**Background**
Moulding shops need a machine that reaches down into a press, lifts out the finished moulding and swings it to a stack. It has to stand on the press itself, because the floor around it is taken. We will sell a six-axis industrial robot arm with a vacuum gripper for this work, from our catalogue, to moulders and the firms that equip them. We are a robot builder with our own machine shop.

**Goals**
- Payload at the tool flange: 125 kg, gripper included, with its centre up to 200 mm beyond the flange and 200 mm off its axis.
- Reach from the swing axis to the wrist centre: at least 2,800 mm. The wrist must also get 1,400 mm below the robot's own mounting face.
- Swing: at least 270°.
- Speed: at least 85°/s on the three main axes and 130°/s on the three wrist axes.
- Repeatability: ±0.5 mm.
- The gripper holds mouldings of up to 15 kg with a safety factor of 4.
- Any drive motor can be changed on the press without taking the arm apart.

**Constraints**
- 150 robots a year; a middle-priced product.
- Mass: 1,900 kg at most.
- Press deck: a pad of 740 x 660 mm, with eight M20 threads at ±345 mm by ±150 and ±258 mm from the swing axis, and two 20 mm dowels 250 mm behind that axis, at ±295 mm.
- Tool flange: ISO 9409-1-125-6-M10.
- Existing control cabinet: six 400 V drives that read resolvers, and 24 V. Air comes at 6 bar.
- With the power off, every axis must hold the full payload.
- Oil on a moulding is scrap, so lubricant must stay inside in every pose.
- Our lathe swings 280 mm and our mill takes 1,000 x 500 mm. Larger work goes to one gantry machine.

**Design reasoning**

**1. What the payload asks**

125 kg weighs 1,226 N. With its centre 400 mm beyond axis 5 and 200 mm aside, it asks 1,226 x √(0.4² + 0.2²) = 548 N m of axes 4 and 5, before the head's own weight. Axis 6 sees 1,226 x 0.2 = 245 N m. The heaviest case for axis 2 is the lower arm level, with everything beyond the elbow, about 445 kg with the payload, hanging on its end.

**2. Reach comes from the turret, not from a longer arm**

The lower arm is 1,000 mm, the forearm 1,420 mm with its axis offset by 220 mm. Stretched, they span 2,376 mm from shoulder to wrist. A shoulder directly over the swing axis would therefore miss 2,800 mm. Adding the missing 424 mm to the lower arm would cost axis 2 about 445 kg x 9.81 x 0.424 = 1,850 N m. I set the shoulder 780 mm ahead instead, where gravity puts no torque on axis 1. This also carries the arm past the edge of the press.

**3. The elbow is driven from the shoulder**

A motor and reducer at the elbow would be simpler, but they weigh 61 kg and would add 61 x 9.81 x 1.0 = 600 N m to axis 2, which has almost nothing to spare. Both drives sit on the shoulder line instead. One swings the lower arm; the other turns a 410 mm crank, whose rod works the forearm as a parallelogram. Weights on the crank return part of the forearm's moment.

The controller keeps crank and arm 22° to 152° apart. At 22° the peak torque pulls the rod with 9,300 / (0.41 x sin 22°) = 61 kN. Its 60 x 30 mm shank then bears 34 N/mm², and its eyes, 1,000 mm² beside the bearings, 61.

**4. Motors, reducers and what they leave over**

Cycloidal reducers hold these torques in little length. Every gear pair stands ahead of its reducer, which divides the backlash by 34 or more.

| Axis | Needed, N m | Rated, N m | Ratio |
|---|---|---|---|
| 1 | acceleration only | 3,500 | 180 |
| 2 | about 5,420 | 5,500 | 185 |
| 3 | about 3,570 | 4,200 | 185 |
| 4 | 548 + head | 620 | 123 |
| 5 | 548 + head | 600 | 123 |
| 6 | 245 | 410 | 86 |

Axis 2 is 445 kg x 9.81 x 1.0 m = 4,370 N m, plus about 1,050 for arm, rod and oil. The structure's masses are estimates. Speeding up draws on the peak torque, 12,200 N m on axis 2.

**5. The swing joint splits its work**

The payload alone tilts the turret with 1,226 x 3.56 = 4.4 kN m. A four-point slewing ring, 474 x 614 mm, carries weight and tilting. The axis 1 reducer has no main bearings, floats 0.5 mm endwise and passes only torque, so the two do not fight.

The reducer is hollow, and the harness rises through an 80 mm tube in it. Between its two clamps 882 mm of harness lies free, partly in a 120 mm radius loop. A swing of 150° twists it by 150 / 0.882 = 170°/m, and the leads are rated for 360°/m.

**6. Wrist motors ride behind the elbow**

In the wrist, motors 5 and 6 would add 29 kg x 9.81 x 1.42 = 404 N m to axis 3, out of 630 spare, and their cables would have to cross a 540° roll. Behind the elbow they help to balance the forearm. Each drives through 25, 46 and 63 teeth of module 2; the idler keeps the gears small. A pinion meets only its idler, so a motor draws out without opening the gear case. Two concentric shafts run down the forearm to mitre gears, spur pairs and the last two reducers.

The price is a 15 mm inner shaft 1,684 mm long. At 245 N m on axis 6 it winds up by 1.7°, or 0.05° at the flange.

**7. Structure**

- **Base, turret, lower arm, crank, wrist housing and head:** iron castings. At 150 a year patterns pay for these hollow shapes. The base is grey iron, the others ductile.
- **Elbow housing and gear cover:** cast aluminium A356, since their weight hangs on axis 2. I estimate 80 N/mm² in the elbow's webs at peak torque. Sand-cast A356-T6 endures only about 60 when the load alternates, so the webs must be thickened or the peak torque cut before they are tested.
- **Forearm:** S355 tube, 140 x 8 mm, with welded ends. The payload bends it with 1,226 x 1,564 mm / 103,600 mm³ = 18.5 N/mm² in front of its bearing.

**8. Keeping oil in and the arm within bounds**

Lip seals, sealing caps and an O-ring part the oil and grease rooms. Sprung vent valves open at 0.2 bar, which no pose reaches by itself. Polyurethane buffers meet the arm and forearm just past the controller's limits, except at the crank's lower end. Axis 1 ends on two crush sleeves at ±152°.

**9. The gripper**

Four cups of 170 N hang on a frame of 40 mm slotted profile. Pulling straight, they hold 680 / (4 x 9.81) = 17 kg with the factor of 4. The frame can be rearranged for another moulding.

**Making**

- Sand-cast the large pieces and finish them on the gantry machine. Grind the pilots of axes 1 to 3 to 0.03 or 0.04 mm of play, so that reducers and bearings share one centre.
- Laser-cut flat plates. The shoulder motors' adapters, 328 and 364 mm across, are too large for the lathe, so their rims and bores are milled and ground.
- Turn pins, cross shafts, cartridges and flanges. Saw the two long shafts from ground shafting. Grind the forearm's seats after welding.
- Hob and case-harden the spur gears, and grind their bores.
- Buy motors, reducers, slewing ring, bearings, seals, mitre gears, valves and cups.

**Assembly and service**

1. Fit the axis 1 reducer and slewing ring to the base, then lower the turret.
2. Clamp the harness untwisted at mid-swing, and add motor 1.
3. Set lower arm and crank between the cheeks. Push in both reducers from outside; tighten their carriers last, so that arm and crank line up on the bearing between them.
4. Hang the elbow housing on its trunnions; fit rod and weights.
5. Fit the forearm, its reducer, wheels and shafts, then the gear cover and wrist motors.
6. Bolt on the wrist, built on the bench; add gripper, valves and hoses.
7. Fill, test the brakes and set the zeros with pins in reamed holes.

**Check against the brief**

- **Payload:** to be tested. On estimated masses every axis holds it, but axis 2 has only about 80 N m in hand, which 80 / 9.81 = 8 kg more at the elbow would use up. Axis 5 has about 25 once the head's own weight is counted. The first set of castings must be weighed. Speeding up comes on top, so the mean loads over a real cycle must be worked out.
- **Reach:** met, 780 + 2,376 = 3,156 mm against 2,800. **Depth:** met, 1,600 mm below the mounting face against 1,400.
- **Swing:** met, 300° against 270°.
- **Speed:** met, 97°/s or more on the main axes against 85, and 146°/s or more on the wrist against 130.
- **Repeatability:** to be tested.
- **Gripper:** met with the cups facing straight down, 17 kg. Missed with their faces upright: at a friction of 0.5 they hold 680 x 0.5 / (4 x 9.81) = 8.7 kg. Deep bellows also give way sideways, so before release it needs eight flat cups of 170 N. These would hold 8 x 170 x 0.5 / (4 x 9.81) = 17 kg that way, with frame, filter and generator matched to them, and need a trial on an upright moulding. With it on, axis 5 is held to ±100° instead of ±120°, and the hoses limit the rolls.
- **Motor change:** missed, since it isn't safe yet. Each motor draws out with the arm whole, but its brake leaves with it, and past the press's edge a prop has nothing to stand on. Bolt-on locks for axes 2 to 6, each for its axis's full load, must be designed and load-tested before release. The drives of axes 2 to 6 are also drained of oil first.
- **Mass:** met by estimate, 1,700 kg against 1,900.
- **Deck, flange and air:** met. The foot is 740 x 660 mm with the deck's ten holes, the flange has six M10 on 125 mm, and the hoses bear 10 bar.
- **Cabinet:** 400 V, 24 V and resolvers match. Each motor's current must be checked against its drive, above all motor 2's 25 A, 66 at peak.
- **Holding without power:** met by rating. The axis 2 brake holds 60 x 185 = 11,100 N m against 5,420, axis 3's 48 x 185 = 8,880 against 3,570, those of axes 4 and 5 12 x 123 = 1,480 against about 575, and axis 6's 12 x 86 = 1,030 against 245.
- **Lubricant:** to be tested in every pose, also warm. If a vent valve then opens under oil, its room needs more air.
- **Price:** not costed.
- **Machines:** the largest turned piece, 260 mm across, suits the lathe. The gantry machine's hours for 150 robots a year are still to be added up.

Besides the elbow's webs, three weak spots remain. The crush sleeves are sized by calculation and need a crash test. The crank's lower end is limited by the controller alone. A control fault could swing the forearm into someone, so before release the turret needs a buffered stop there, sized and load-tested for axis 3's peak torque and speed. Its stroke has to be worked out together with the elbow's cast webs, which take the forearm's jolt through the rod. The harness loop depends on the real cables' stiffness, so the first one must be measured.

The model below has neither stop, locks nor eight cups yet, and still has the thin webs with the full peak torque.

design.py (build123d, millimetres) builds the pieces and their assembly, and ends with product, the parts list, where each made piece names the folder of its shop programs. Its other words: bodies: what moves as one, the first standing still; joins: how the copies of a body hold; joints: a tree, each at 0 in the pose drawn; loops: pins that close a linkage; couples: gears, screws, belts and cables; cables: drawn only; order: each copy with the way it comes from, and how far; show: about six seconds of the product at work; stands: false if it is held, hung or bolted down; mounted: what a wall, door or bench holds; yearly: how many are made in a year; spec: the ratings, loads, sizes and flows of such a product; drives: what moves each axis; tools: tool points with their payload. Part 1 of 6:

FILE: design.py
"""Six-axis shelf robot of the 125 kg class, with a parallelogram elbow drive and a vacuum gripper."""

import math
from typing import NamedTuple

from build123d import *


# ---------------------------------------------------------------- axes and links
SHELF_HEIGHT = 221  # it is bolted to a machine, and the gripper hangs below its foot
SHOULDER_AHEAD = 780  # axis 1 to axes 2 and 3
SHOULDER_HEIGHT = 700
ARM_LENGTH = 1000  # shoulder to elbow, and the rod
CRANK_LENGTH = 410  # shoulder to rod, and the ear
FOREARM_OFFSET = 220  # elbow to axis 4
FOREARM_LENGTH = 1420  # elbow to axis 5
FLANGE_REACH = 200  # axis 5 to the tool face
EAR_ANGLE = 187  # from the forearm's direction

BASE_TURN = 30
ARM_RISE = 38
FOREARM_RISE = -65.5
CRANK_RISE = FOREARM_RISE + EAR_ANGLE
ROLL_TURN = -23
BEND_TURN = 75
TOOL_TURN = -7

# Each link's frame: x along the link, y along its hinge
TURRET = Pos(0, 0, SHELF_HEIGHT)
BASE = TURRET * Rot(0, 0, BASE_TURN)
SHOULDER = TURRET * Pos(SHOULDER_AHEAD, 0, SHOULDER_HEIGHT)
ARM = SHOULDER * Rot(0, -ARM_RISE, 0)
CRANK = SHOULDER * Rot(0, -CRANK_RISE, 0)
ROD = CRANK * Pos(CRANK_LENGTH, 0, 0) * Rot(0, CRANK_RISE - ARM_RISE, 0)
ELBOW = ARM * Pos(ARM_LENGTH, 0, 0) * Rot(0, ARM_RISE - FOREARM_RISE, 0)
BARREL = ELBOW * Pos(0, 0, FOREARM_OFFSET)
FOREARM = BARREL * Rot(ROLL_TURN, 0, 0)
WRIST = FOREARM * Pos(FOREARM_LENGTH, 0, 0)
HEAD = WRIST * Rot(0, -BEND_TURN, 0)
TOOL = HEAD * Rot(TOOL_TURN, 0, 0)

# ---------------------------------------------------------------- fits, stock and standards
DRAFT = 1.2  # degrees, on castings
SLIP, MILLED_SLIP = 0.04, 0.14  # off a shaft that slides in, and off a spigot in a milled seat
GROUND_SLIP = 0.03  # of the large pilots of axes 1 to 3 in their ground seats: H6/h6
PILOT = 0.1  # on a milled seat that takes a bought unit's spigot
PRESS, PIN_PRESS, HARD_PRESS = 0.04, 0.06, 0.09  # of a press fit, of a rod's pin, and of a fit that alone holds its piece
GEAR_PRESS = {15: 0.01, 20: 0.012, 24: 0.015, 30: 0.02, 32: 0.02, 60: 0.015}  # of a keyed gear, by its shaft; the 60 is a thin sleeve
BEARING_PRESS = 0.01  # of a small ball bearing in its seat: M7
DIAMOND_PRESS = 0.02  # of a diamond pin's shank in its reamed hole: H7/p6
BONDED = 0.06  # play that retaining compound fills
SHIM, CUT_SHIM = 0.5, 0.46  # a bought ring, and one cut from sheet: each is picked from 0.3 to 0.8 at assembly
BACKLASH = 0.15  # off each gear's teeth
EDGE_BREAK = 0.3  # on milled edges that a hand meets
SHEET, LIGHT_PLATE, MIDDLE_PLATE, EYE_PLATE, HEAVY_PLATE = 3.04, 6.35, 9.53, 15.88, 19.05
PITCH = {3: 0.5, 4: 0.7, 5: 0.8, 6: 1, 8: 1.25, 10: 1.5, 12: 1.75, 14: 2, 16: 2, 20: 2.5}
TAP_DRILL = {3: 2.5, 4: 3.3, 5: 4.2, 6: 5, 8: 6.8, 10: 8.5, 12: 10.2, 14: 12, 16: 14, 20: 17.5}
CLEARANCE = {3: 3.4, 4: 4.5, 5: 5.5, 6: 6.6, 8: 9, 10: 11, 12: 13.5, 16: 17.5, 20: 22}
COUNTERBORE = {5: 10, 6: 11, 8: 14.5, 10: 17.5, 12: 20, 16: 25}
CAP_HEAD = {3: (5.5, 2.5), 4: (7, 3), 5: (8.5, 4), 6: (10, 5), 8: (13, 6), 10: (16, 8), 12: (18, 10), 16: (24, 14)}  # ISO 4762: across, key
DRILL_POINT = 0.3  # of the diameter
PLUG_THREAD, PLUG_PITCH, PLUG_REACH, PLUG_SPOT_FACE = 12, 1.5, 10.5, 20  # DIN 908 M12 x 1.5, on its sealing ring
DRAIN_THREAD, DRAIN_LENGTH = 16, 10  # DIN 906 M16 x 1.5, flush in its port

UP, DOWN = (Align.CENTER, Align.CENTER, Align.MIN), (Align.CENTER, Align.CENTER, Align.MAX)
FACING = {"+X": ((0, 1, 0), (1, 0, 0)), "-X": ((0, 1, 0), (-1, 0, 0)), "+Y": ((1, 0, 0), (0, 1, 0)),
          "-Y": ((1, 0, 0), (0, -1, 0)), "+Z": ((1, 0, 0), (0, 0, 1)), "-Z": ((1, 0, 0), (0, 0, -1))}


# ---------------------------------------------------------------- places
def spot(x, y, z, out="+Z"):
    """A place whose z points out of the face that it lies on."""
    return Plane((x, y, z), *FACING[out]).location


def polar(radius, angle):
    return radius * math.cos(math.radians(angle)), radius * math.sin(math.radians(angle))


def ring(centre, pcd, count, start=0):
    return [centre * Pos(*polar(pcd / 2, start + 360 * k / count)) for k in range(count)]


def direction(frame, way=(0, 0, 1)):
    return list((frame * Pos(*way)).position - frame.position)


def point(frame, *at):
    return list((frame * Pos(*at)).position)


FLIP = Rot(180, 0, 0)


# ---------------------------------------------------------------- features
class Holes(NamedTuple):
    """A set of like holes, each drilled down its place's z."""
    places: list
    d: float
    depth: float
    kind: str = "drilled"
    sunk_d: float = 0
    sunk: float = 0
    fine: float = 0
    countersink: float = 0

    @property
    def pitch(self):
        return self.fine or PITCH[self.d]

    @property
    def drill_d(self):
        tap_drill = self.d - self.fine if self.fine else TAP_DRILL.get(self.d)
        return {"drilled": self.d, "tapped": tap_drill, "reamed": self.d - 0.5 if self.d > 13 else self.d - 0.2}[self.kind]

    @property
    def drill_depth(self):
        return self.depth + (2 * self.pitch if self.kind == "tapped" else 0)

    @property
    def heads(self):
        """Where the screws' heads bear."""
        return [place * Pos(0, 0, -self.sunk) for place in self.places]


def tapped(places, size, depth):
    return Holes(places, size, depth, "tapped")


def clear(places, size, depth, sunk=0):
    return Holes(places, CLEARANCE[size], depth, "drilled", COUNTERBORE[size] if sunk else 0, sunk)


def reamed(places, d, depth):
    return Holes(places, d, depth, "reamed")


def ports(places, depth, sunk=0):
    """For oil plugs."""
    return Holes(places, PLUG_THREAD, depth, "tapped", PLUG_SPOT_FACE if sunk else 0, sunk, PLUG_PITCH)


def drain_port(at, depth=DRAIN_LENGTH + 4):
    return Holes([at], DRAIN_THREAD, depth, "tapped", fine=PLUG_PITCH)


def radial(centre, radius, angle):
    """A place on a round face about the centre's z."""
    return centre * Rot(0, 0, angle) * spot(radius, 0, 0, "+X")


def zero_hole(centre, radius, angle, depth=10):
    """Each axis has one on either side of its joint: pins in the two lie against one straight edge when it stands at its zero."""
    return reamed([radial(centre, radius, angle)], 6, depth)


class Seat(NamedTuple):
    """A bored seat, with a lead-in chamfer at its mouth."""
    at: Location
    d: float
    depth: float
    lead: float = 1

    def then(self, d, depth, lead=0):
        """The next step of the same bore."""
        return Seat(self.at * Pos(0, 0, -self.depth), d, depth, lead)


def revolved(profile, axis=Axis.Z):
    """The profile (radius, z) turned about z; about x, it is (x, radius)."""
    with BuildPart() as body:
        with BuildSketch(Plane.XZ):
            Polygon(*profile, align=None)
        revolve(axis=axis)
    return body.part


def broken(profile, size=0.5):
    """A turned profile with its square outside corners chamfered."""
    corners = [Vector(*p) for p in profile]
    sense = sum(a.cross(b).Z for a, b in zip(corners, corners[1:] + corners[:1]))
    out = []
    for before, here, after in zip(corners[-1:] + corners, corners, corners[1:] + corners[:1]):
        a, b = here - before, after - here
        square = abs(a.dot(b)) < 1e-6 and a.cross(b).Z * sense > 0 and here.X > 0 and min(a.length, b.length) > 2.4 * size
        out += [here - a.normalized() * size, here + b.normalized() * size] if square else [here]
    return [(p.X, p.Y) for p in out]


def drill(*sets):
    for holes in sets:
        r, core, end = holes.d / 2, holes.drill_d / 2, -holes.drill_depth
        mouth = [(holes.sunk_d / 2, 0), (holes.sunk_d / 2, -holes.sunk), (r, -holes.sunk)] if holes.sunk else [(r, 0)]
        if holes.countersink:
            mouth = [(holes.countersink / 2, 0), (r, r - holes.countersink / 2)]
        foot = [(core, z) for z in sorted({-holes.depth, end}, reverse=True)] if core < r else []
        tool = revolved([(0, 0), *mouth, (r, -holes.depth), *foot, (0, end - DRILL_POINT * holes.drill_d)])
        add([place * tool for place in holes.places], mode=Mode.SUBTRACT)


def bore(*seats):
    for at, d, depth, lead in seats:
        mouth = [(d / 2 + lead, 0), (d / 2, -lead)] if lead else [(d / 2, 0)]
        add(at * revolved([(0, 0), *mouth, (d / 2, -depth), (0, -depth)]), mode=Mode.SUBTRACT)


def outline(*corners):
    """A polygon through (x, y), or (x, y, radius) where the corner is rounded."""
    with BuildSketch() as flat:
        Polygon(*[c[:2] for c in corners], align=None)
        for x, y, radius in (c for c in corners if len(c) > 2):
            fillet(flat.vertices().sort_by_distance((x, y, 0))[0], radius)
    face = flat.face()
    return face if face.normal_at().Z > 0 else -face


def wrap(*circles):
    """The outline of a band laid anticlockwise round circles (x, y, radius)."""
    normals = [math.degrees(math.atan2(b[1] - a[1], b[0] - a[0]) - math.acos((a[2] - b[2]) / math.dist(a[:2], b[:2])))
               for a, b in zip(circles, circles[1:] + circles[:1])]
    rim = lambda circle, angle: Vector(*circle[:2]) + Vector(*polar(circle[2], angle))
    with BuildSketch() as flat:
        with BuildLine():
            for here, after, on, off in zip(circles, circles[1:] + circles[:1], normals[-1:] + normals, normals):
                ThreePointArc(rim(here, on), rim(here, on + (off - on) % 360 / 2), rim(here, off))
                Line(rim(here, off), rim(after, off))
        make_face()
    return flat.face()


def disc(x, y, radius):
    return Pos(x, y) * Face(Wire.make_circle(radius))


def oblong(x0, x1, y0, y1, radius):
    return outline((x0, y0, radius), (x1, y0, radius), (x1, y1, radius), (x0, y1, radius))


def slab(side, y0, y1, edge=0, draft=DRAFT):
    """A side view (x, z) drawn from y0 to y1, leaning in by the draft, with its far edge rounded."""
    with BuildPart() as body:
        extrude(side, amount=abs(y1 - y0), dir=(0, 0, 1), taper=draft)
        if edge:
            fillet(body.faces().sort_by(Axis.Z)[-1].edges(), edge)
    lying = Plane.XZ * body.part
    return Pos(0, y0, 0) * (lying.mirror(Plane.XZ) if y1 > y0 else lying)


def upright(plan, z0, z1):
    return Solid.extrude(Pos(0, 0, z0) * plan, (0, 0, z1 - z0))


def across(x, section):
    """A section (y, z) set up at x."""
    return spot(x, 0, 0, "+X") * section


# ---------------------------------------------------------------- gears and keys
class Key(NamedTuple):
    """DIN 6885: form A has round ends; form B has square ones, and bears over its whole length."""
    width: float
    height: float
    length: float
    in_shaft: float
    in_hub: float
    form: str = "A"

    def flanks(self, z):
        """From where to where it bears, with its middle at z."""
        half = (self.length - self.width * (self.form == "A")) / 2
        return z - half, z + half


KEY = {15: Key(5, 5, 18, 3, 2.3, "B"), 20: Key(6, 6, 18, 3.5, 2.8, "B"), 24: Key(8, 7, 32, 4, 3.3), 30: Key(8, 7, 20, 4, 3.3), 32: Key(10, 8, 40, 5, 3.3),
       60: Key(12, 8, 20, 5, 3.3, "B"), 40: Key(7, 4, 0, 3.5, 0)}  # the last is the slot for a tab washer DIN 5406
LONG_KEY = KEY[15]._replace(length=45, form="A")


def gear_bore(shaft):
    """The radius of a keyed gear's bore."""
    return (shaft - GEAR_PRESS[shaft]) / 2


def key_place(shaft, z):
    """The floor of the keyway at z on a shaft of that diameter."""
    return Plane((shaft / 2 - KEY[shaft].in_shaft, 0, z), (0, 0, 1), (1, 0, 0)).location


def make_key(size):
    with BuildPart() as key:
        with BuildSketch():
            if size.form == "A":
                SlotOverall(size.length, size.width)
            else:
                Rectangle(size.length, size.width)
        extrude(amount=size.height)
    return key.part


def keyway(shaft, z0, z1):
    """Cuts a hub's keyway."""
    with Locations((0, 0, z0)):
        Box(shaft / 2 + KEY[shaft].in_hub, KEY[shaft].width, z1 - z0, align=(Align.MIN, Align.CENTER, Align.MIN), mode=Mode.SUBTRACT)


def half_tooth(module, teeth, radius):
    """Half the angle that an involute tooth of 20 degrees spans at a radius."""
    pitch, pressure = module * teeth / 2, math.radians(20)
    involute = lambda a: math.tan(a) - a
    here = math.acos(min(1, pitch * math.cos(pressure) / radius))
    return math.degrees((math.pi * module / 2 - BACKLASH) / (2 * pitch) + involute(pressure) - involute(here))


def spur(module, teeth):
    """A spur gear's outline, with a tooth on +x."""
    tip, root = module * (teeth / 2 + 1), module * (teeth / 2 - 1.25)
    foot = max(root, module * teeth / 2 * math.cos(math.radians(20)))
    flank = [(r, half_tooth(module, teeth, r)) for r in (foot, (foot + tip) / 2, tip)]
    edges = []
    for k in range(teeth):
        middle, step = 360 * k / teeth, 360 / teeth
        rising, falling = [polar(r, middle - a) for r, a in flank], [polar(r, middle + a) for r, a in flank[::-1]]
        floor = [polar(root, middle + flank[0][1]), polar(root, middle + step - flank[0][1])]
        gap = [falling[-1], *floor, polar(foot, middle + step - flank[0][1])] if foot > root else floor
        edges += [Edge.make_three_point_arc(*rising), Edge.make_line(rising[-1], falling[0]), Edge.make_three_point_arc(*falling)]
        edges += [Edge.make_line(a, b) for a, b in zip(gap, gap[1:])]
    return Face(Wire(edges))


def cut_teeth(module, teeth, z0, z1):
    """Cuts the gaps between a blank's teeth."""
    gaps = Face(Wire.make_circle(module * (teeth / 2 + 2)), [spur(module, teeth).outer_wire()])
    add(upright(gaps, z0, z1), mode=Mode.SUBTRACT)


def meshed(gear, teeth, mate, mate_teeth):
    """The gear's place, turned about its axis until its teeth lie in the gaps of its mate's."""
    def contact(own, other):
        seen = (own.inverse() * other * Pos(0, 0, 1)).position
        angle = math.degrees(math.atan2(seen.Y, seen.X))
        return angle, Vector(direction(own, polar(1, angle + 90)))
    (here, tangent), (there, mate_tangent) = contact(gear, mate), contact(mate, gear)
    lag = -there * mate_teeth / 360 * round(tangent.dot(mate_tangent))
    return gear * Rot(0, 0, (here + (lag + 0.5) * 360 / teeth) % (360 / teeth))


# ================================================================ bought units
class Plug(NamedTuple):
    """A circular plug that screws onto its socket."""
    piece: str
    thread: int
    pitch: float
    length: float


LIGHT_PLUG, HEAVY_PLUG = Plug("Motor plug", 23, 1, 50), Plug("Power plug", 40, 1.5, 70)


class Motor(NamedTuple):
    """A brushless servo with brake and resolver: flange face on z = 0, shaft toward -z, plugs on the -y side."""
    side: float
    flange: float
    flange_thick: float
    length: float
    spigot: float
    pcd: float
    screw: int
    shaft: int
    shaft_length: float
    room: float  # inside the housing
    power: Plug

    @property
    def holes(self):
        return clear(ring(Pos(0, 0, self.flange_thick), self.pcd, 4, 45), self.screw, self.flange_thick)

    @property
    def plugs(self):
        """For power and brake, and for the resolver."""
        return self.power, LIGHT_PLUG

    @property
    def sockets(self):
        return [spot(x, -(self.side + self.power.thread + 9) / 2, self.length - 62, "-Z") for x in (-17, self.power.thread / 2 + 5.5)]


MAIN_MOTOR = Motor(168, 190, 16, 245, 180, 215, 12, 32, 58, 150, HEAVY_PLUG)
SHOULDER_MOTOR = MAIN_MOTOR._replace(length=268)  # axis 2 carries the whole arm, and has the longer stack
WRIST_MOTOR = Motor(124, 126, 12, 285, 110, 130, 8, 24, 50, 98, LIGHT_PLUG)
SOCKET_LENGTH = 12
MOTOR_SHOULDER, MOTOR_SHOULDER_STEP = 5, 3  # on the shaft, ahead of the flange: each pinion is pressed up to it


def make_motor_housing(m):
    corner = m.pcd / 2 * math.sqrt(0.5) - m.screw * 1.15
    with BuildPart() as housing:
        with BuildSketch():
            Rectangle(m.side, m.side)
            with PolarLocations((corner + 30) * math.sqrt(2), 4, 45, rotate=False):
                RectangleRounded(60, 60, m.screw * 1.2, mode=Mode.SUBTRACT)  # grooves for the screws
        extrude(amount=m.length)
        chamfer(housing.faces().sort_by(Axis.Z)[-1].edges(), 2)
        with BuildSketch():
            RectangleRounded(m.flange, m.flange, m.flange / 9)
        extrude(amount=m.flange_thick)
        Cylinder((m.spigot - SLIP) / 2, 4, align=DOWN)
        with BuildSketch(Plane.XY.offset(m.length * 0.8)):  # seam of the resolver's cap
            Rectangle(m.flange + 2, m.flange + 2)
            Rectangle(m.side - 2, m.side - 2, mode=Mode.SUBTRACT)
        extrude(amount=1.5, mode=Mode.SUBTRACT)
        with Locations((0, 0, m.length)):
            Cylinder(m.side / 4, 3, align=UP)
            with GridLocations(2 * corner - 22, m.side - 20, 2, 2):  # the cap's screws
                Cylinder(4.2, 4, align=DOWN, mode=Mode.SUBTRACT)
                with Locations((0, 0, -4)):
                    add(make_cap_screw(4, 2))
        with Locations((0, 1 - m.side / 2, m.length - 35)):
            Box(m.power.thread + 43, m.power.thread + 9, 54, align=(Align.CENTER, Align.MAX, Align.CENTER))  # terminal box
        for socket, plug in zip(m.sockets, m.plugs):
            with Locations(socket):
                Cylinder(plug.thread / 2, SOCKET_LENGTH, align=UP)
        with Locations((0, 0, 22)):
            Cylinder(m.room / 2, m.length - 30, align=UP, mode=Mode.SUBTRACT)
        Cylinder(m.shaft / 2 + MOTOR_SHOULDER_STEP + 0.05, 50, mode=Mode.SUBTRACT)
        drill(m.holes)
    return housing.part


def make_motor_stator(m):
    out, inner, end = m.room / 2, m.room * 0.29, m.length * 0.62
    return revolved([(inner + 5, 26), (out - 6, 26), (out - 6, 42), (out, 42), (out, end - 16), (out - 6, end - 16),
                     (out - 6, end), (inner + 5, end), (inner + 5, end - 16), (inner, end - 16), (inner, 42), (inner + 5, 42)])


def make_motor_rotor(m):
    r, magnets, end = m.shaft / 2, m.room * 0.29 - 0.8, m.length * 0.62 - 16
    journal = r + MOTOR_SHOULDER_STEP
    with BuildPart() as rotor:
        add(revolved([(0, -m.shaft_length), (r - 1, -m.shaft_length), (r, 1 - m.shaft_length), (r, -MOTOR_SHOULDER), (journal, -MOTOR_SHOULDER),
                      (journal, 22.1), (journal + 4, 22.1), (journal + 4, 42), (magnets, 42),
                      (magnets, end), (r, end), (r, m.length * 0.82), (8, m.length * 0.82), (8, m.length - 14), (0, m.length - 14)]))
        add(key_place(m.shaft, KEY[m.shaft].length / 2 + 2 - m.shaft_length) * make_key(KEY[m.shaft]))
    return rotor.part


def make_motor_brake(m):
    r, out, start, end = m.shaft / 2 + 0.05, m.room / 2, m.length * 0.66, m.length * 0.8
    return revolved([(r, start), (out, start), (out, end - 12), (out - 10, end - 12), (out - 10, end - 5), (out, end - 5), (out, end), (r, end)])


def make_motor_resolver(m):
    return revolved([(8.3, m.length - 36), (26, m.length - 36), (26, m.length - 8), (10, m.length - 8), (10, m.length - 16), (8.3, m.length - 16)])


def make_motor_plug(plug):
    r, length = plug.thread / 2, plug.length
    return revolved([(r, 2), (r + 2, 2), (r + 2, 20), (r + 0.5, 20), (r + 0.5, length - 12), (r - 2.5, length), (0, length), (0, SOCKET_LENGTH), (r, SOCKET_LENGTH)])


class Reducer(NamedTuple):
    """A cycloidal reducer: the carrier's output face on z = 0, the input side toward +z."""
    ratio: int
    length: float
    carrier: float
    bore: float
    body: float
    body_from: float
    flange: float
    flange_from: float
    flange_to: float
    case_pcd: float
    case_screw: int
    case_count: int
    bolt_pcd: float
    bolt: int
    bolt_count: int
    bolt_start: float = 0
    end_float: float = 0  # of a gear set that has no main bearings of its own

    @property
    def slip(self):
        return GROUND_SLIP if self.carrier > 200 else SLIP

    def case_ring(self, at):
        return ring(at, self.case_pcd, self.case_count, 180 / self.case_count)

    def bolt_ring(self, at):
        return ring(at, self.bolt_pcd, self.bolt_count, self.bolt_start)

    def case_dowel(self, at):
        """Between two of the case's screws."""
        return at * Pos(self.case_pcd / 2, 0)

    @property
    def case_holes(self):
        return clear(self.case_ring(Pos(0, 0, self.flange_to)), self.case_screw, self.flange_to - self.flange_from)

    @property
    def through_bolts(self):
        return clear(self.bolt_ring(Pos(0, 0, self.length)), self.bolt, self.length, self.bolt + 2)


REDUCER_1 = Reducer(45, 112, 300, 120, 380, 15, 440, 81, 106, 410, 12, 12, 240, 16, 9, end_float=0.5)  # it passes torque only: the slewing ring alone bears the turret
REDUCER_2 = Reducer(185, 118, 245, 51, 285, 12, 325, 70, 95, 304, 12, 12, 190, 16, 9)
REDUCER_3 = Reducer(185, 118, 210, 51, 250, 12, 295, 70, 95, 272, 12, 12, 160, 16, 9)
REDUCER_4 = Reducer(49, 75, 136, 62, 168, 8, 200, 60, 75, 185, 6, 12, 104, 8, 9)
REDUCER_5 = Reducer(49, 65, 124, 31, 154, 10, 182, 55, 62, 170, 6, 12, 92, 10, 6, 30)
REDUCER_6 = Reducer(34, 65, 108, 31, 133, 14, 159, 14, 30, 146, 6, 12, 62, 8, 10)
REDUCER_1_CASE_HOLES = tapped(REDUCER_1.case_ring(Pos(0, 0, REDUCER_1.flange_to)), 12, 25)
REDUCER_1_BOLTS = tapped(REDUCER_1.bolt_ring(FLIP), 16, 30)
DOWEL, DOWEL_LENGTH = 10, 20  # one clocks each case of axes 1 to 3, and carrier 1
# What a pilot or a round dowel centres, a diamond pin clocks: its hole may lie a little nearer or further. The screws carry the torque
DIAMONDS, DIAMOND_ANGLE = {8: (7.95, 1.2), 10: (9.9, 1.5)}, 60  # shank: head and land
CARRIER_1_DOWEL = Pos(-REDUCER_1.bolt_pcd / 2, 0)
REDUCER_6_CASE_HOLES = clear(REDUCER_6.case_ring(Pos(0, 0, REDUCER_6.flange_from) * FLIP), 6, 16)
REDUCER_6_BOLTS = tapped(REDUCER_6.bolt_ring(FLIP), 8, 18)


def main_bearing_seam(r, grow, play=0):
    """The line between carrier and case: the pin ring stands between the two main bearings."""
    a, b = r.length * 0.42 + grow + play, r.length * 0.74 - grow - play
    return [(r.carrier / 2 + grow, a), (r.carrier / 2 + grow - 2, a), (r.carrier / 2 + grow - 2, b), (r.carrier / 2 + grow, b)]


def crank_seam(r, grow):
    """The line between carrier and input: the eccentrics' bearings keep the input in its place."""
    bore, a, b = r.bore / 2 + grow, r.length * 0.45 - grow, r.length * 0.7 + grow
    return [(bore, a), (bore + 2, a), (bore + 2, b), (bore, b)]


def make_reducer_case(r, holes=None, dowelled=False):
    body, flange, inner = (r.body - r.slip) / 2, r.flange / 2, r.carrier / 2 + 0.05
    nose = [(body - 2, r.body_from), (body, r.body_from + 5)] if r.end_float else [(body, r.body_from)]  # a bare gear set is led into the seal that runs on it
    front = [(flange, r.body_from)] if r.flange_from == r.body_from else [*nose, (body, r.flange_from), (flange, r.flange_from)]
    back = [(flange, r.length)] if r.flange_to == r.length else [(flange, r.flange_to), (body, r.flange_to), (body, r.length)]
    with BuildPart() as case:
        add(revolved([(inner, r.body_from), *front, *back, (inner, r.length), *main_bearing_seam(r, 0.05, r.end_float)[::-1]]))
        drill(holes or r.case_holes)
        if dowelled:
            drill(reamed([r.case_dowel(Pos(0, 0, r.flange_to))], DOWEL, r.flange_to - r.flange_from))
    return case.part


def make_reducer_carrier(r, holes=None, dowelled=False):
    out, pilot = (r.carrier - SLIP) / 2, (r.carrier - (GROUND_SLIP if r.end_float else SLIP)) / 2
    with BuildPart() as carrier:
        add(revolved([(r.bore / 2, 0), (pilot - 1, 0), (pilot, 1), (pilot, 6), (out, 7), *main_bearing_seam(r, -SLIP / 2), (out, r.length),
                      (r.bore / 2, r.length), *crank_seam(r, 0)[::-1]]))
        drill(holes or r.through_bolts)
        if dowelled:
            drill(reamed([CARRIER_1_DOWEL * FLIP], DOWEL, DOWEL_LENGTH / 2 + 2))
    return carrier.part


class Bearing(NamedTuple):
    bore: float
    outside: float
    width: float

    @property
    def seam(self):
        return self.bore + 0.32 * (self.outside - self.bore)

    @property
    def race(self):
        """The groove in the inner ring."""
        return [(self.seam / 2 - deep * (self.outside - self.bore), along * self.width) for deep, along in ((0, 0.3), (0.05, 0.5), (0, 0.7))]


# Ball bearings
BEARING_6204, BEARING_6302, BEARING_6906, BEARING_6020 = Bearing(20, 47, 14), Bearing(15, 42, 13), Bearing(30, 47, 9), Bearing(100, 150, 24)
FOREARM_BEARING, HEAD_BEARING, NEEDLE_BEARING = Bearing(150, 190, 20), Bearing(105, 130, 13), Bearing(15, 21, 12)


def make_ring(bore, outside, width):
    with BuildPart() as part:
        Cylinder(outside / 2, width, align=UP)
        Cylinder(bore / 2, width, align=UP, mode=Mode.SUBTRACT)
    return part.part


def make_outer_ring(b):
    """With the balls, and the shields a little below the faces."""
    seam, shield, out = b.seam / 2, (b.bore + 0.72 * (b.outside - b.bore)) / 2, b.outside / 2
    return revolved([(seam, 0.4), (shield, 0.4), (shield, 0), (out, 0), (out, b.width), (shield, b.width), (shield, b.width - 0.4), (seam, b.width - 0.4),
                     *b.race[::-1]])


def make_inner_ring(b):
    return revolved([(b.bore / 2, 0), (b.seam / 2, 0), *b.race, (b.seam / 2, b.width), (b.bore / 2, b.width)])


def make_needle_cup():
    b = NEEDLE_BEARING
    lip, wall, out = b.bore / 2 + 0.4, b.outside / 2 - 1, (b.outside + PRESS) / 2
    return revolved(broken([(lip, 0), (out, 0), (out, b.width), (lip, b.width), (lip, b.width - 1), (wall, b.width - 1), (wall, 1), (lip, 1)], 0.3))


def make_needle_cage():
    b = NEEDLE_BEARING
    return revolved([(b.bore / 2, 1.05), (b.outside / 2 - 1.02, 1.05), (b.outside / 2 - 1.02, b.width - 1.05), (b.bore / 2, b.width - 1.05)])


class Taper(NamedTuple):
    """A taper roller bearing: the cup's back on z = 0, the cone's back on z = width."""
    bore: float
    outside: float
    width: float
    cone_width: float
    cup_width: float
    angle: float
    race: float  # radius at the cup's back

    def race_at(self, z):
        return self.race + z * math.tan(math.radians(self.angle))


TAPER_30212, TAPER_32008 = Taper(60, 110, 23.75, 22, 19, 15, 45.5), Taper(40, 68, 19, 19, 14.5, 14, 28)


def make_taper_cup(t):
    return revolved([(t.race, 0), (t.outside / 2 - 1, 0), (t.outside / 2, 1), (t.outside / 2, t.cup_width), (t.race_at(t.cup_width), t.cup_width)])


def make_taper_cone(t):
    """The inner ring with its rollers and cage."""
    front, rib, low, high = t.width - t.cone_width, t.race - 2, t.width - t.cone_width * 0.87, t.width - t.cone_width * 0.19
    return revolved([(t.bore / 2, front), (t.bore / 2 + 3, front), (t.bore / 2 + 3, low), (t.race_at(low) - 0.04, low),
                     (t.race_at(high) - 0.04, high), (rib, high), (rib, t.width), (t.bore / 2 + 1, t.width), (t.bore / 2, t.width - 1)])


SHIELD = 0.3  # the sheet of a taper bearing's sealing ring


def make_bearing_shield():
    """Clamped on the cone's back; its lip runs on the cup."""
    t, bore, lip = TAPER_32008, TAPER_32008.bore / 2 + PIN_FILLET, TAPER_32008.outside / 2 - 0.9
    return revolved([(bore, t.width), (lip, t.width), (lip, t.cup_width), (lip + SHIELD, t.cup_width), (lip + SHIELD, t.width + SHIELD), (bore, t.width + SHIELD)])


# Shaft seals DIN 3760, and the rubber-covered caps that blank a bore
SEAL_15, SEAL_30, SEAL_90 = Bearing(15, 24, 7), Bearing(30, 47, 7), Bearing(90, 110, 12)
SEAL_105, SEAL_155, SEAL_380 = Bearing(105, 125, 10), Bearing(155, 174, 12), Bearing(380, 420, 20)
CAP_40, CAP_90 = Bearing(0, 40, 7), Bearing(0, 90, 10)
JACKET_PRESS, LIP_PRESS = 0.3, 0.6  # free, a jacket is so much over its seat, and a lip under its shaft


def make_seal(s):
    """Its back lies on z = 0, and its open side looks toward the lubricant."""
    room = s.outside - s.bore
    jacket, lip = 1 + JACKET_PRESS / room, -LIP_PRESS / room
    section = [(0.93, 0), (jacket, 0.1), (jacket, 0.9), (0.93, 1), (0.76, 1), (0.72, 0.28), (0.36, 0.28), (0.42, 0.9), (0.27, 0.95), (lip, 0.72), (0.24, 0.28), (0.26, 0)]
    return revolved([((s.bore + a * room) / 2, b * s.width) for a, b in section])


def make_sealing_cap(c):
    out, wall = (c.outside + JACKET_PRESS) / 2, 1.8
    return revolved(broken([(0, 0), (out, 0), (out, c.width), (out - wall, c.width), (out - wall, wall), (0, wall)], 0.6))


def make_cap_screw(size, length):
    head, key = CAP_HEAD[size]
    tip = min(0.6, size * 0.12)
    with BuildPart() as screw:
        add(revolved([(0, -length), (size / 2 - tip, -length), (size / 2, tip - length), (size / 2, 0), (head / 2, 0), (head / 2, size * 0.9), (head * 0.44, size), (0, size)]))
        with BuildSketch(Plane.XY.offset(size)):
            RegularPolygon(key / 2, 6, major_radius=False)
        extrude(amount=-size * 0.55, mode=Mode.SUBTRACT)
    return screw.part


SUNK_SCREW, SUNK_LENGTH, SUNK_HEAD = 16, 40, 33.6  # ISO 10642
DISC, DISC_THICK = 50, 12
CLAMP_DISC = broken([(SUNK_HEAD / 2, 0), (DISC / 2, 0), (DISC / 2, -DISC_THICK), (CLEARANCE[SUNK_SCREW] / 2, -DISC_THICK),
                     (CLEARANCE[SUNK_SCREW] / 2, (CLEARANCE[SUNK_SCREW] - SUNK_HEAD) / 2)], 0.8)


def make_sunk_screw(size, length, head, key, rim=0):
    r = size / 2
    edge = [(head / 2 - rim, -rim), (head / 2 - rim, 0)] if rim else [(head / 2, 0)]
    with BuildPart() as screw:
        add(revolved([(0, -length), (r - 0.6, -length), (r, 0.6 - length), (r, r - head / 2), *edge, (0, 0)]))
        with BuildSketch():
            RegularPolygon(key / 2, 6, major_radius=False)
        extrude(amount=-key / 2, mode=Mode.SUBTRACT)
    return screw.part


SET_SCREW, SET_SCREW_LENGTH = 6, 8  # ISO 4026


def make_set_screw():
    r = SET_SCREW / 2
    with BuildPart() as screw:
        add(revolved([(0, -SET_SCREW_LENGTH), (r - 0.6, -SET_SCREW_LENGTH), (r, 0.6 - SET_SCREW_LENGTH), (r, 0), (0, 0)]))
        with BuildSketch():
            RegularPolygon(1.5, 6, major_radius=False)
        extrude(amount=-3.1, mode=Mode.SUBTRACT)
    return screw.part


def make_clamp_disc():
    """Under a countersunk screw, it draws a rod's pin tight, or seats a stop pin."""
    return revolved(CLAMP_DISC)


def make_lock_nut():
    """ISO 7040 M20."""
    with BuildPart() as nut:
        with BuildSketch():
            RegularPolygon(15, 6, major_radius=False)
        extrude(amount=18)
        with Locations((0, 0, 18)):
            Cone(14.1, 12, 6, align=UP)
        Cylinder(10, 24, align=UP, mode=Mode.SUBTRACT)
    return nut.part


# Slotted nut DIN 981 KM8 and tab washer DIN 5406 MB8
NUT_THREAD, NUT_PITCH, NUT_FACE, NUT_OUTSIDE, NUT_THICK, NUT_SLOT, NUT_SLOT_DEPTH = 40, 1.5, 50, 58, 9, 6, 2.5
TAB_THICK, TAB_WIDTH, TAB_LENGTH, TAB_LEAN, TABS, TONGUE_TIP = 1.25, 5, 6, 25, 13, 17.5


def make_slotted_nut():
    bore, face, out = NUT_THREAD / 2, NUT_FACE / 2, NUT_OUTSIDE / 2
    with BuildPart() as nut:
        add(revolved(broken([(bore, 0), (face, 0), (out, 2.3), (out, NUT_THICK), (bore, NUT_THICK)])))
        with PolarLocations(out, 4):
            Box(2 * NUT_SLOT_DEPTH, NUT_SLOT, NUT_THICK, align=UP, mode=Mode.SUBTRACT)
    return nut.part


def make_tab_washer():
    """On +x, its tongue lies in the pin's slot, and one tab is bent up into a slot of the nut."""
    root, knee = NUT_FACE / 2 - 0.4, NUT_OUTSIDE / 2 - NUT_SLOT_DEPTH + 0.1
    reach, rise = polar(TAB_LENGTH, TAB_LEAN)
    leaning = outline((root, 0), (NUT_FACE / 2, 0), (NUT_FACE / 2 + reach, rise), (NUT_FACE / 2 + reach, rise + TAB_THICK), (NUT_FACE / 2, TAB_THICK), (root, TAB_THICK))
    bent = outline((root, 0), (knee + TAB_THICK, 0, 1.5), (knee + TAB_THICK, TAB_LENGTH), (knee, TAB_LENGTH), (knee, TAB_THICK, 0.4), (root, TAB_THICK))
    with BuildPart() as washer:
        with BuildSketch():
            Circle(NUT_FACE / 2 - 0.1)
            Circle((NUT_THREAD + MILLED_SLIP) / 2, mode=Mode.SUBTRACT)
            with Locations((TONGUE_TIP, 0)):
                Rectangle(4, NUT_SLOT, align=(Align.MIN, Align.CENTER))
        extrude(amount=TAB_THICK)
        add([Rot(0, 0, 360 * k / TABS) * slab(leaning if k else bent, -TAB_WIDTH / 2, TAB_WIDTH / 2, draft=0) for k in range(TABS)])
    return washer.part


def make_pin(d, length):
    return revolved(broken([(0, 0), (d / 2, 0), (d / 2, length), (0, length)], 0.6))


def make_diamond_pin(d):
    """A round shank, and a head that bears on two lands; x points away from the pilot."""
    across, land = DIAMONDS[d]
    shank, head, half = (d + DIAMOND_PRESS) / 2, across / 2, DOWEL_LENGTH / 2
    waist = land / 2 + head * math.tan(math.radians(DIAMOND_ANGLE / 2))
    with BuildPart() as pin:
        add(revolved(broken([(0, 0), (shank, 0), (shank, half), (head, half), (head, DOWEL_LENGTH), (0, DOWEL_LENGTH)], 0.8)))
        with BuildSketch(Plane.XY.offset(half)):
            Circle(d)
            Polygon(*[(side * x, side * y) for side in (1, -1) for x, y in ((land / 2, -head), (waist, 0), (land / 2, head))], align=None, mode=Mode.SUBTRACT)
        extrude(amount=half, mode=Mode.SUBTRACT)
    return pin.part


def make_tie_rod(length, d=20):
    return revolved([(0, -length), (d / 2 - 0.6, -length), (d / 2, 0.6 - length), (d / 2, 0), (0, 0)])


CIRCLIP_GROOVE, CIRCLIP_WIDTH = 19, 1.3  # DIN 471 20 x 1.2
WHEEL_CLIP_GROOVE, WHEEL_CLIP_WIDTH = 57, 2.15  # DIN 471 60 x 2


def make_circlip(groove, width, band, lug, gap, hole):
    inner, aside = groove / 2, gap / 2 + hole
    with BuildPart() as clip:
        with BuildSketch() as flat:
            with Locations((0, 0.2 * band)):
                Circle(inner + 0.8 * band)
            with Locations((-aside, -0.6 * inner), (aside, -0.6 * inner)):
                Rectangle(2 * hole, inner + lug, align=(Align.CENTER, Align.MAX))
            Circle(inner + lug, mode=Mode.INTERSECT)
            Circle(inner, mode=Mode.SUBTRACT)
            Rectangle(gap, inner + 2 * lug, align=(Align.CENTER, Align.MAX), mode=Mode.SUBTRACT)
            fillet(flat.vertices(), 0.33)
            with Locations(*[(x, -math.sqrt((inner + lug - hole) ** 2 - aside**2)) for x in (-aside, aside)]):
                Circle(hole / 2, mode=Mode.SUBTRACT)  # for the pliers
        extrude(amount=width - 0.1)
    return clip.part


BORE_CLIP_GROOVE, BORE_CLIP_WIDTH = 49.5, 1.85  # DIN 472 47 x 1.75


def make_bore_circlip():
    outer, band, lug, gap, hole = BORE_CLIP_GROOVE / 2, 4.4, 6.4, 7.3, 2.5
    reach, aside = outer - lug + hole, gap / 2 + hole
    turn = math.asin(aside / reach)
    with BuildPart() as clip:
        with BuildSketch() as flat:
            Circle(outer + band)
            with Locations((0, -0.2 * band)):
                Circle(outer - 0.8 * band, mode=Mode.SUBTRACT)
            with Locations(Rot(0, 0, math.degrees(turn)) * Pos(-gap / 4, -outer)):
                Rectangle(2 * hole + gap / 2, 2 * lug)
            mirror(about=Plane.YZ)
            Circle(outer, mode=Mode.INTERSECT)
            Rectangle(gap, 2 * outer, align=(Align.CENTER, Align.MAX), mode=Mode.SUBTRACT)
            fillet(flat.vertices(), 0.2 * band)
            with Locations(*[(x, -reach * math.cos(turn)) for x in (-aside, aside)]):
                Circle(hole / 2, mode=Mode.SUBTRACT)  # for the pliers
        extrude(amount=BORE_CLIP_WIDTH - 0.1)
    return clip.part


def make_grease_nipple():
    """DIN 71412, M8 x 1.25."""
    with BuildPart() as nipple:
        add(revolved([(0, -6), (4, -6), (4, 4), (2.4, 6), (3.25, 9), (2, 11), (0, 11)]))
        with BuildSketch():
            RegularPolygon(5, 6, major_radius=False)
        extrude(amount=4)
    return nipple.part


def make_oil_plug():
    """DIN 908, with its copper ring."""
    r, ring_top, top = PLUG_THREAD / 2, 1.5, 4.5
    with BuildPart() as plug:
        add(revolved([(0, -PLUG_REACH), (r, -PLUG_REACH), (r, 0), (7.75, 0), (7.75, ring_top), (8.5, ring_top), (8.5, top), (0, top)]))
        with BuildSketch(Plane.XY.offset(top)):
            RegularPolygon(3, 6, major_radius=False)
        extrude(amount=-7, mode=Mode.SUBTRACT)
    return plug.part


def make_drain_plug():
    with BuildPart() as plug:
        Cylinder(DRAIN_THREAD / 2, DRAIN_LENGTH, align=DOWN)
        chamfer(plug.edges().filter_by(GeomType.CIRCLE), 0.6 * PLUG_PITCH)
        with BuildSketch():
            RegularPolygon(4, 6, major_radius=False)
        extrude(amount=-5, mode=Mode.SUBTRACT)
    return plug.part


def make_vent_valve():
    """It fits an oil plug's port. A spring keeps it tight in every pose, up to 0.2 bar."""
    r, ring_top, cap, top = PLUG_THREAD / 2, 1.5, 9.5, 13
    with BuildPart() as valve:
        add(revolved([(0, -PLUG_REACH), (r, -PLUG_REACH), (r, 0), (7.75, 0), (7.75, ring_top), (5, ring_top), (5, cap), (7, cap), (7, top - 1), (6, top), (0, top)]))
        with BuildSketch(Plane.XY.offset(ring_top)):
            RegularPolygon(7, 6, major_radius=False)
        extrude(amount=7)
        with Locations((0, 0, cap)):
            Cylinder(2.5, cap + PLUG_REACH, align=DOWN, mode=Mode.SUBTRACT)
    return valve.part


LUG_THICK, LUG_LENGTH = 1.7, 22


def make_earth_lug():
    """A serrated ring terminal; its barrel points along x."""
    with BuildPart() as lug:
        with BuildSketch():
            add(wrap((0, 0, 6), (LUG_LENGTH - 4, 0, 3)))
            Circle(3.2, mode=Mode.SUBTRACT)
        extrude(amount=LUG_THICK)
        with Locations(spot(LUG_LENGTH, 0, 3.5, "-X")):
            Cylinder(3.4, 10, align=UP)
    return lug.part


PAIR_CLIP, BUNDLE_CLIP, CLIP_THICK = 22, 36, 3


def clip_eye(d):
    """Where the cables lie, from the clip's screw."""
    return 0, d / 2 + 12, d / 2 + CLIP_THICK


def make_clip(d):
    """DIN 3016, lined with rubber; the cables run along x."""
    _, aside, up = clip_eye(d)
    with BuildPart() as clip:
        with BuildSketch(Plane.YZ):
            with Locations((aside, up)):
                Circle(up - 0.1)
            with Locations((-9, 0)):
                Rectangle(aside + 13, CLIP_THICK, align=(Align.MIN, Align.MIN))
            with Locations((aside, up)):
                Circle(d / 2, mode=Mode.SUBTRACT)
        extrude(amount=10, both=True)
        drill(clear([spot(0, 0, CLIP_THICK)], 6, CLIP_THICK))
    return clip.part


# A block clamp DIN 3015-1, group 6, holds the harness on either side of axis 1, and squeezes the rubber strip that is wrapped round it
HARNESS, LINER_THICK = 46, 3
CLAMP_LENGTH, CLAMP_WIDTH, CLAMP_HEIGHT, CLAMP_BORE, CLAMP_GAP, CLAMP_STUDS = 86, 30, 66, 50.8, 1, 66
STUD_LENGTH, STUD_ENGAGED = 90, 12
CLAMP_EYE = spot(0, 0, CLAMP_HEIGHT / 2, "+X")


def clamp_studs(at):
    return [at * Pos(0, y) for y in (-CLAMP_STUDS / 2, CLAMP_STUDS / 2)]


def make_harness_clamp():
    """One half, its back on z = 0; the harness runs along x."""
    with BuildPart() as half:
        Box(CLAMP_WIDTH, CLAMP_LENGTH, (CLAMP_HEIGHT - CLAMP_GAP) / 2, align=UP)
        with Locations(CLAMP_EYE):
            Cylinder(CLAMP_BORE / 2, CLAMP_WIDTH, mode=Mode.SUBTRACT)
        drill(clear(clamp_studs(FLIP), 6, CLAMP_HEIGHT / 2))
    return half.part


def make_clamp_nut():
    """DIN 6926 M6: its insert locks it, however far the rubber settles."""
    with BuildPart() as nut:
        add(revolved([(0, 0), (7.1, 0), (7.1, 1.1), (4.8, 2), (4.8, 8), (4, 9), (0, 9)]))
        with BuildSketch():
            RegularPolygon(5, 6, major_radius=False)
        extrude(amount=6)
        Cylinder(3, 9, align=UP, mode=Mode.SUBTRACT)
    return nut.part


PAD_LENGTH, PAD_WIDTH, PAD_HEIGHT, PAD_SCREWS = 136, 52, 36, 90
PAD_HOLES = clear([spot(x, 0, PAD_HEIGHT) for x in (-PAD_SCREWS / 2, PAD_SCREWS / 2)], 8, PAD_HEIGHT, PAD_HEIGHT - 8)


def make_buffer_pad():
    with BuildPart() as pad:
        Box(PAD_LENGTH, PAD_WIDTH, PAD_HEIGHT, align=UP)
        fillet(pad.edges().filter_by(Axis.Z) + pad.faces().sort_by(Axis.Z)[-1].edges(), 5)
        drill(PAD_HOLES)
    return pad.part


BUFFER_RADIUS, BUFFER_HEIGHT = 40, 50


def make_round_buffer():
    return revolved([(0, -18), (6, -18), (6, 0), (BUFFER_RADIUS, 0), (BUFFER_RADIUS, BUFFER_HEIGHT - 10), (BUFFER_RADIUS - 8, BUFFER_HEIGHT), (0, BUFFER_HEIGHT)])


# ================================================================ base and axis 1
FOOT_LENGTH, FOOT_WIDTH, FOOT_THICK = 740, 660, 36
DRUM_RADIUS, DRUM_WALL = 300, 18
RING_RADIUS, RING_BOTTOM, RING_TOP = 395, 345, 380
RING_EDGE = 0.5  # the chamfer outside the teeth
NOTCHES, TOOTH_WIDTH, TOOTH_DEPTH, TOOTH_TOP = 24, 46, 38, 410  # the notches take adjustable stops
RIBS, RIB_THICK = 12, 22
SHELF_RIM = DRUM_RADIUS + 14
SHELF_BOTTOM, SHELF_TOP, CARRIER_SEAT = 300, 330, 325
SLEW_OUTSIDE, SLEW_SEAM, SLEW_BORE, SLEW_RING, SLEW_SEAT = 614, 540, 474, 50, 375
SLEW_OUTER_PCD, SLEW_INNER_PCD, SLEW_SCREWS = 584, 504, 16
TURRET_SEAT = CARRIER_SEAT + REDUCER_1.flange_to
SERVICE_PORT = spot(385, 0, 110, "+X")
SERVICE_PCD = 108
CONNECTOR_FACE = spot(-372, 0, 185, "-X") * Rot(0, 0, 180)
CONNECTOR_WIDTH, CONNECTOR_HEIGHT, CONNECTOR_RIM = 240, 220, 24
CONNECTOR_SCREWS = [(x, y) for x in (-108, 0, 108) for y in (-98, 98)]

BASE_EARTH = spot(-345, -CONNECTOR_WIDTH / 2, 215, "-Y") * Rot(0, 0, 90)
STOP_BLOCK = Rot(0, 0, 180) * spot(0, 0, RING_TOP)  # it fits any notch
STOP_PCD, STOP_TRACK = 666, 2 * (RING_RADIUS - TOOTH_DEPTH - 3)  # its ring of threads, and the milled track that it stands on
STOP_LUG_X, STOP_LUG_Z, STOP_LUG_HALF = 342, 448, 30
STOP_PIN_RADIUS, STOP_PIN_LENGTH, STOP_NOSE = 31, 95, 15


def slew_ring(z, pcd):
    return ring(spot(0, 0, z), pcd, SLEW_SCREWS, 180 / SLEW_SCREWS)


# Under the cable tube the harness hangs in a free loop, which takes its share of axis 1's twist, and rises to a clamp beside the connector window
LOOP_RADIUS, LOOP_LEAN, LOOP_TURN = 120, 15, 135


def base_loop():
    """The harness's sections, from axis 1 to the clamp under the shelf; each one's z points along it toward the turret."""
    rise, aside = polar(1, LOOP_LEAN)
    headings = [Vector(0, 0, -1), Vector(0, -1, 0), Vector(-aside, 0, rise), Vector(*polar(1, LOOP_TURN))]
    sections = [Location()]
    for before, after in zip(headings, headings[1:]):
        normal = before.cross(after).normalized()
        centre = Pos(sections[-1].position + normal.cross(before) * LOOP_RADIUS)
        sections += [centre * Location((0, 0, 0), normal, share * before.get_angle(after)) * centre.inverse() * sections[-1] for share in (0.5, 1)]
    return [Pos(0, 0, SHELF_BOTTOM - CLAMP_HEIGHT / 2 - sections[-1].position.Z) * at for at in sections]


BASE_LOOP = base_loop()
BASE_CLAMP = spot(*point(BASE_LOOP[-1], 0, 0, -CLAMP_WIDTH / 2)[:2], SHELF_BOTTOM, "-Z") * Rot(0, 0, -LOOP_TURN)
BASE_CLAMP_HOLES = tapped(clamp_studs(BASE_CLAMP), 6, STUD_ENGAGED + 2)
BASE_SLEW_SEAT = Seat(spot(0, 0, RING_TOP), SLEW_OUTSIDE, RING_TOP - SLEW_SEAT)
BASE_CARRIER_SEAT = Seat(spot(0, 0, SHELF_TOP), REDUCER_1.carrier, SHELF_TOP - CARRIER_SEAT)
BASE_SEAL_SEAT = BASE_CARRIER_SEAT.then(SEAL_90.outside, 14, 1)
# A wall on the shelf carries the seal that runs on the reducer's case. The trough inside it drains through the shelf to a plug between two ribs
SUMP_INSIDE, SUMP_OUTSIDE, SUMP_TOP, SUMP_DRAIN = SEAL_380.outside / 2 - 6, SEAL_380.outside / 2 + 14, 365, 194
BASE_SUMP_SEAT = Seat(spot(0, 0, SUMP_TOP), SEAL_380.outside, SEAL_380.width)
BASE_SEATS = [BASE_SLEW_SEAT, BASE_SUMP_SEAT, BASE_CARRIER_SEAT, BASE_SEAL_SEAT]
SHELF_MIDDLE, BASE_DRAIN_ANGLE = (SHELF_BOTTOM + SHELF_TOP) / 2, 120
BASE_DRAIN = drain_port(radial(Pos(0, 0, SHELF_MIDDLE), SHELF_RIM, BASE_DRAIN_ANGLE))
BASE_DRAIN_WAYS = [Holes(BASE_DRAIN.places, BASE_DRAIN.drill_d, SHELF_RIM - SUMP_DRAIN + 8), Holes([spot(*polar(SUMP_DRAIN, BASE_DRAIN_ANGLE), SHELF_TOP)], 12, SHELF_TOP - SHELF_MIDDLE)]
BASE_DOWEL = CARRIER_1_DOWEL * spot(0, 0, CARRIER_SEAT)
BASE_FIXING_HOLES = Holes([spot(x * a, y * b, 0, "-Z") for x, y in ((345, 300), (335, 215)) for a in (-1, 1) for b in (-1, 1)], 8, FOOT_THICK)  # for the screws that hold it while it is milled
BASE_CARRIER_HOLES = clear(REDUCER_1.bolt_ring(spot(0, 0, SHELF_BOTTOM, "-Z")), 16, CARRIER_SEAT - SHELF_BOTTOM, 3)
BASE_HOLES = [
    clear([spot(x, y, 0, "-Z") for x in (-345, 345) for y in (-258, -150, 150, 258)], 20, FOOT_THICK),  # anchors
    reamed([spot(-250, y, 0, "-Z") for y in (-295, 295)], 20, FOOT_THICK),  # dowels
    BASE_CARRIER_HOLES,
    reamed([BASE_DOWEL], DOWEL, DOWEL_LENGTH / 2),
    *BASE_DRAIN_WAYS, BASE_DRAIN,
    tapped(slew_ring(SLEW_SEAT, SLEW_OUTER_PCD), 12, 24),
    tapped(ring(spot(0, 0, RING_TOP), STOP_PCD, NOTCHES, 180 / NOTCHES), 16, 22),
    zero_hole(Pos(0, 0, RING_TOP - 15), RING_RADIUS, 0),
    tapped(ring(SERVICE_PORT, SERVICE_PCD, 6), 6, 14),
    tapped([CONNECTOR_FACE * Pos(x, y) for x, y in CONNECTOR_SCREWS] + [BASE_EARTH], 6, 14),
    BASE_CLAMP_HOLES,
]


def base_piers(inset):
    """The two flat-faced piers at the front corners."""
    return [oblong(125 + inset, 320 - inset, *sorted((side * (120 + inset), side * (326 - inset))), 30 - inset) for side in (-1, 1)]


def base_room():
    """The hollow of the base, open below, with its two windows."""
    inner = DRUM_RADIUS - DRUM_WALL
    with BuildPart() as room:
        add(revolved([(0, 0), (inner, 0), (inner, SHELF_BOTTOM - 20), (inner - 20, SHELF_BOTTOM), (0, SHELF_BOTTOM)]))
        add([upright(pier, 0, 250) for pier in base_piers(DRUM_WALL)])
        for side in (-1, 1):  # in the pads under the ring
            add(Rot(0, 0, side * 60) * slab(outline((240, 284), (380, 284, 8), (380, 330, 8), (284, 330), (240, 296)), -65, 65, draft=0))
        with Locations(CONNECTOR_FACE):
            Box(CONNECTOR_WIDTH - 2 * CONNECTOR_RIM, CONNECTOR_HEIGHT - 2 * CONNECTOR_RIM, 130, align=DOWN)
        with Locations(SERVICE_PORT):
            Cylinder(40, 130, align=DOWN)
    return room.part


def base_body():
    with BuildPart() as base:
        add(upright(oblong(-FOOT_LENGTH / 2, FOOT_LENGTH / 2, -FOOT_WIDTH / 2, FOOT_WIDTH / 2, 25), 0, FOOT_THICK))
        add(revolved([(0, FOOT_THICK), (DRUM_RADIUS + 8, FOOT_THICK), (DRUM_RADIUS, FOOT_THICK + 8), (DRUM_RADIUS, 292), (SHELF_RIM, SHELF_BOTTOM),
                      (SHELF_RIM, RING_BOTTOM), (RING_RADIUS, RING_BOTTOM), (RING_RADIUS - 1, RING_TOP - RING_EDGE), (RING_RADIUS - 1 - RING_EDGE, RING_TOP), (266, RING_TOP),
                      (262, SHELF_TOP), (0, SHELF_TOP)]))
        add(revolved([(SUMP_INSIDE - 1, SHELF_TOP), (SUMP_OUTSIDE + 2, SHELF_TOP), (SUMP_OUTSIDE, SUMP_TOP), (SUMP_INSIDE + 1, SUMP_TOP)]))
        rib = slab(outline((DRUM_RADIUS - 10, FOOT_THICK), (322, FOOT_THICK), (320, 190, 250), (385, RING_BOTTOM), (DRUM_RADIUS - 10, RING_BOTTOM)),
                   -RIB_THICK / 2, RIB_THICK / 2, draft=0)
        with PolarLocations(0, RIBS, 180 / RIBS):
            add(rib)
        add([upright(pier, FOOT_THICK, 268) for pier in base_piers(0)])
        for side in (-1, 1):  # pads under the ring, over the piers
            add(Rot(0, 0, side * 60) * upright(oblong(305, RING_RADIUS + 6, -85, 85, 12), 268, RING_BOTTOM))
        with BuildSketch(Plane.XY.offset(RING_TOP)):
            with PolarLocations(RING_RADIUS - 2 - TOOTH_DEPTH / 2, NOTCHES, 180 / NOTCHES):
                RectangleRounded(TOOTH_DEPTH, TOOTH_WIDTH, 5)
        extrude(amount=TOOTH_TOP - RING_TOP, taper=2)
        with Locations(CONNECTOR_FACE):
            Box(CONNECTOR_WIDTH, CONNECTOR_HEIGHT, 110, align=DOWN)
        with Locations(SERVICE_PORT):
            Cylinder(68, 100, align=DOWN)
        add(base_room(), mode=Mode.SUBTRACT)
        with Locations((0, 0, SHELF_BOTTOM)):
            Cylinder(50, 30, align=UP, mode=Mode.SUBTRACT)
    return base.part


def machined(body, seats, holes):
    with BuildPart() as part:
        add(body)
        bore(*seats)
        drill(*holes)
    return part.part


def make_base():
    return machined(base_body(), BASE_SEATS, [BASE_FIXING_HOLES, *BASE_HOLES])


def turned(profile, *holes):
    return machined(revolved(profile), [], holes)


def plate(shape, thickness, seats=(), holes=()):
    """A piece of sheet or plate, its underside on z = 0."""
    return machined(upright(shape, 0, thickness), seats, holes)


SERVICE_COVER = broken([(0, -4), (39, -4), (39, 0), (66, 0), (66, 8), (42, 8), (38, 15), (0, 15)])
SERVICE_COVER_HOLES = clear(ring(spot(0, 0, 8), SERVICE_PCD, 6), 6, 8)


def make_service_cover():
    return turned(SERVICE_COVER, SERVICE_COVER_HOLES)


# Connector plate: three rectangular sockets of size 16B, two for power and one for signals, the air coupling, the earth screws and the board
SOCKETS = [spot(x, -36, LIGHT_PLATE) * Rot(0, 0, 90) for x in (-72, -20, 32)]
SOCKET_SCREWS = [(x, y) for x in (-51.5, 51.5) for y in (-16, 16)]
AIR_INLET = spot(78, -50, LIGHT_PLATE)
PLATE_EARTHS = [spot(74, 2, 0, "-Z") * Rot(0, 0, 90), spot(88, 50, LIGHT_PLATE) * Rot(0, 0, 90)]  # inside and outside
BOARD_LENGTH, BOARD_WIDTH, BOARD_THICK, STANDOFF = 160, 70, 1.6, 16
BOARD_SCREWS = [(x, y) for x in (-75, 6, 75) for y in (-30, 30)]
BOARD = spot(0, 49, LIGHT_PLATE - STANDOFF, "-Z")
BOARD_PLUGS = {"link": (-56, 27), "resolvers": (-22, -27), "commands": (50, -27), "brakes": (44, 27)}
CONNECTOR_PLATE_HOLES = [tapped([socket * Pos(x, y) for socket in SOCKETS for x, y in SOCKET_SCREWS], 4, LIGHT_PLATE + 2),
                         tapped([AIR_INLET], 14, LIGHT_PLATE + 4), tapped(PLATE_EARTHS, 6, LIGHT_PLATE + 2),
                         reamed([BOARD * Pos(x, y, -STANDOFF) * FLIP for x, y in BOARD_SCREWS], 4.2, LIGHT_PLATE + 1)]
SOCKET_HOLES = clear([spot(x, y, 5) for x, y in SOCKET_SCREWS], 4, 5)


def connector_plate_shape():
    with BuildSketch() as flat:
        RectangleRounded(CONNECTOR_WIDTH, CONNECTOR_HEIGHT, 6)
        with Locations(*CONNECTOR_SCREWS):
            Circle(CLEARANCE[6] / 2, mode=Mode.SUBTRACT)
        with Locations(*[Pos(0, 0, -LIGHT_PLATE) * socket for socket in SOCKETS]):
            RectangleRounded(86, 36, 3, mode=Mode.SUBTRACT)
    return flat.face()


def make_connector_plate():
    return plate(connector_plate_shape(), LIGHT_PLATE, holes=CONNECTOR_PLATE_HOLES)


def make_base_socket():
    with BuildPart() as socket:
        with BuildSketch():
            RectangleRounded(113, 43, 4)
        extrude(amount=5)
        Box(93, 43, 28, align=UP)
        Box(78, 32, 14, align=DOWN)
        with Locations((0, 15.2)):
            Box(78, 1.6, 46, align=DOWN)  # the grip frame, to which the cables are tied
        with Locations((0, 0, 28)):
            Box(84, 35, 10, align=DOWN, mode=Mode.SUBTRACT)
        drill(SOCKET_HOLES)
    return socket.part


def make_air_coupling():
    with BuildPart() as coupling:
        add(revolved([(4, -16), (7, -16), (7, 8), (6, 8), (6, 18), (5, 20), (6, 22), (6, 30), (4, 30)]))
        with BuildSketch():
            RegularPolygon(9.5, 6, major_radius=False)
            Circle(4, mode=Mode.SUBTRACT)
        extrude(amount=7)
    return coupling.part


def make_measuring_board():
    with BuildPart() as board:
        with BuildSketch():
            Rectangle(BOARD_LENGTH, BOARD_WIDTH)
            with Locations(*BOARD_SCREWS):
                Circle(1.6, mode=Mode.SUBTRACT)
        extrude(amount=BOARD_THICK)
    return board.part


# The stop block is drawn about axis 1. A tongue in the notch takes the blow, and a long foot keeps it from tipping
STOP_FOOT, STOP_HEIGHT, STOP_SPREAD, STOP_ANGLE = 34, 100, 26, 28  # its foot's half angle, and how far from it a pin's lug stops
STOP_BLOCK_HOLES = clear([spot(*polar(STOP_PCD / 2, k * 180 / NOTCHES), STOP_FOOT) for k in (-3, -1, 1, 3)], 16, STOP_FOOT, 18)


def stop_block_body():
    inner, outer, tip = SLEW_OUTSIDE / 2 + 4, STOP_TRACK / 2 - 1, RING_RADIUS - 3
    beside = lambda x, angle, offset: x * math.tan(math.radians(angle)) - offset / math.cos(math.radians(angle))
    wedge = lambda start, *flank: outline(*[(x, side * beside(x, *flank), 3) for x, side in ((start, -1), (tip, -1), (tip, 1), (start, 1))])
    with BuildSketch() as foot:
        Circle(outer)
        Circle(inner, mode=Mode.SUBTRACT)
        Polygon((0, 0), polar(2 * outer, -STOP_SPREAD), polar(2 * outer, STOP_SPREAD), align=None, mode=Mode.INTERSECT)
    with BuildPart() as block:
        for plan in (foot.face(), wedge(outer - 10, 180 / NOTCHES, TOOTH_WIDTH / 2 + 0.5)):
            extrude(Pos(0, 0, STOP_FOOT) * plan, amount=STOP_FOOT, dir=(0, 0, -1), taper=DRAFT)
        extrude(Pos(0, 0, STOP_FOOT) * wedge(inner + 3, STOP_ANGLE, STOP_LUG_HALF + STOP_PIN_LENGTH + STOP_NOSE), amount=STOP_HEIGHT - STOP_FOOT, taper=DRAFT)
    return block.part


def make_stop_block():
    return machined(stop_block_body(), [], [STOP_BLOCK_HOLES])


SLEW_RISE = TURRET_SEAT - SLEW_SEAT - SLEW_RING  # the inner ring stands higher
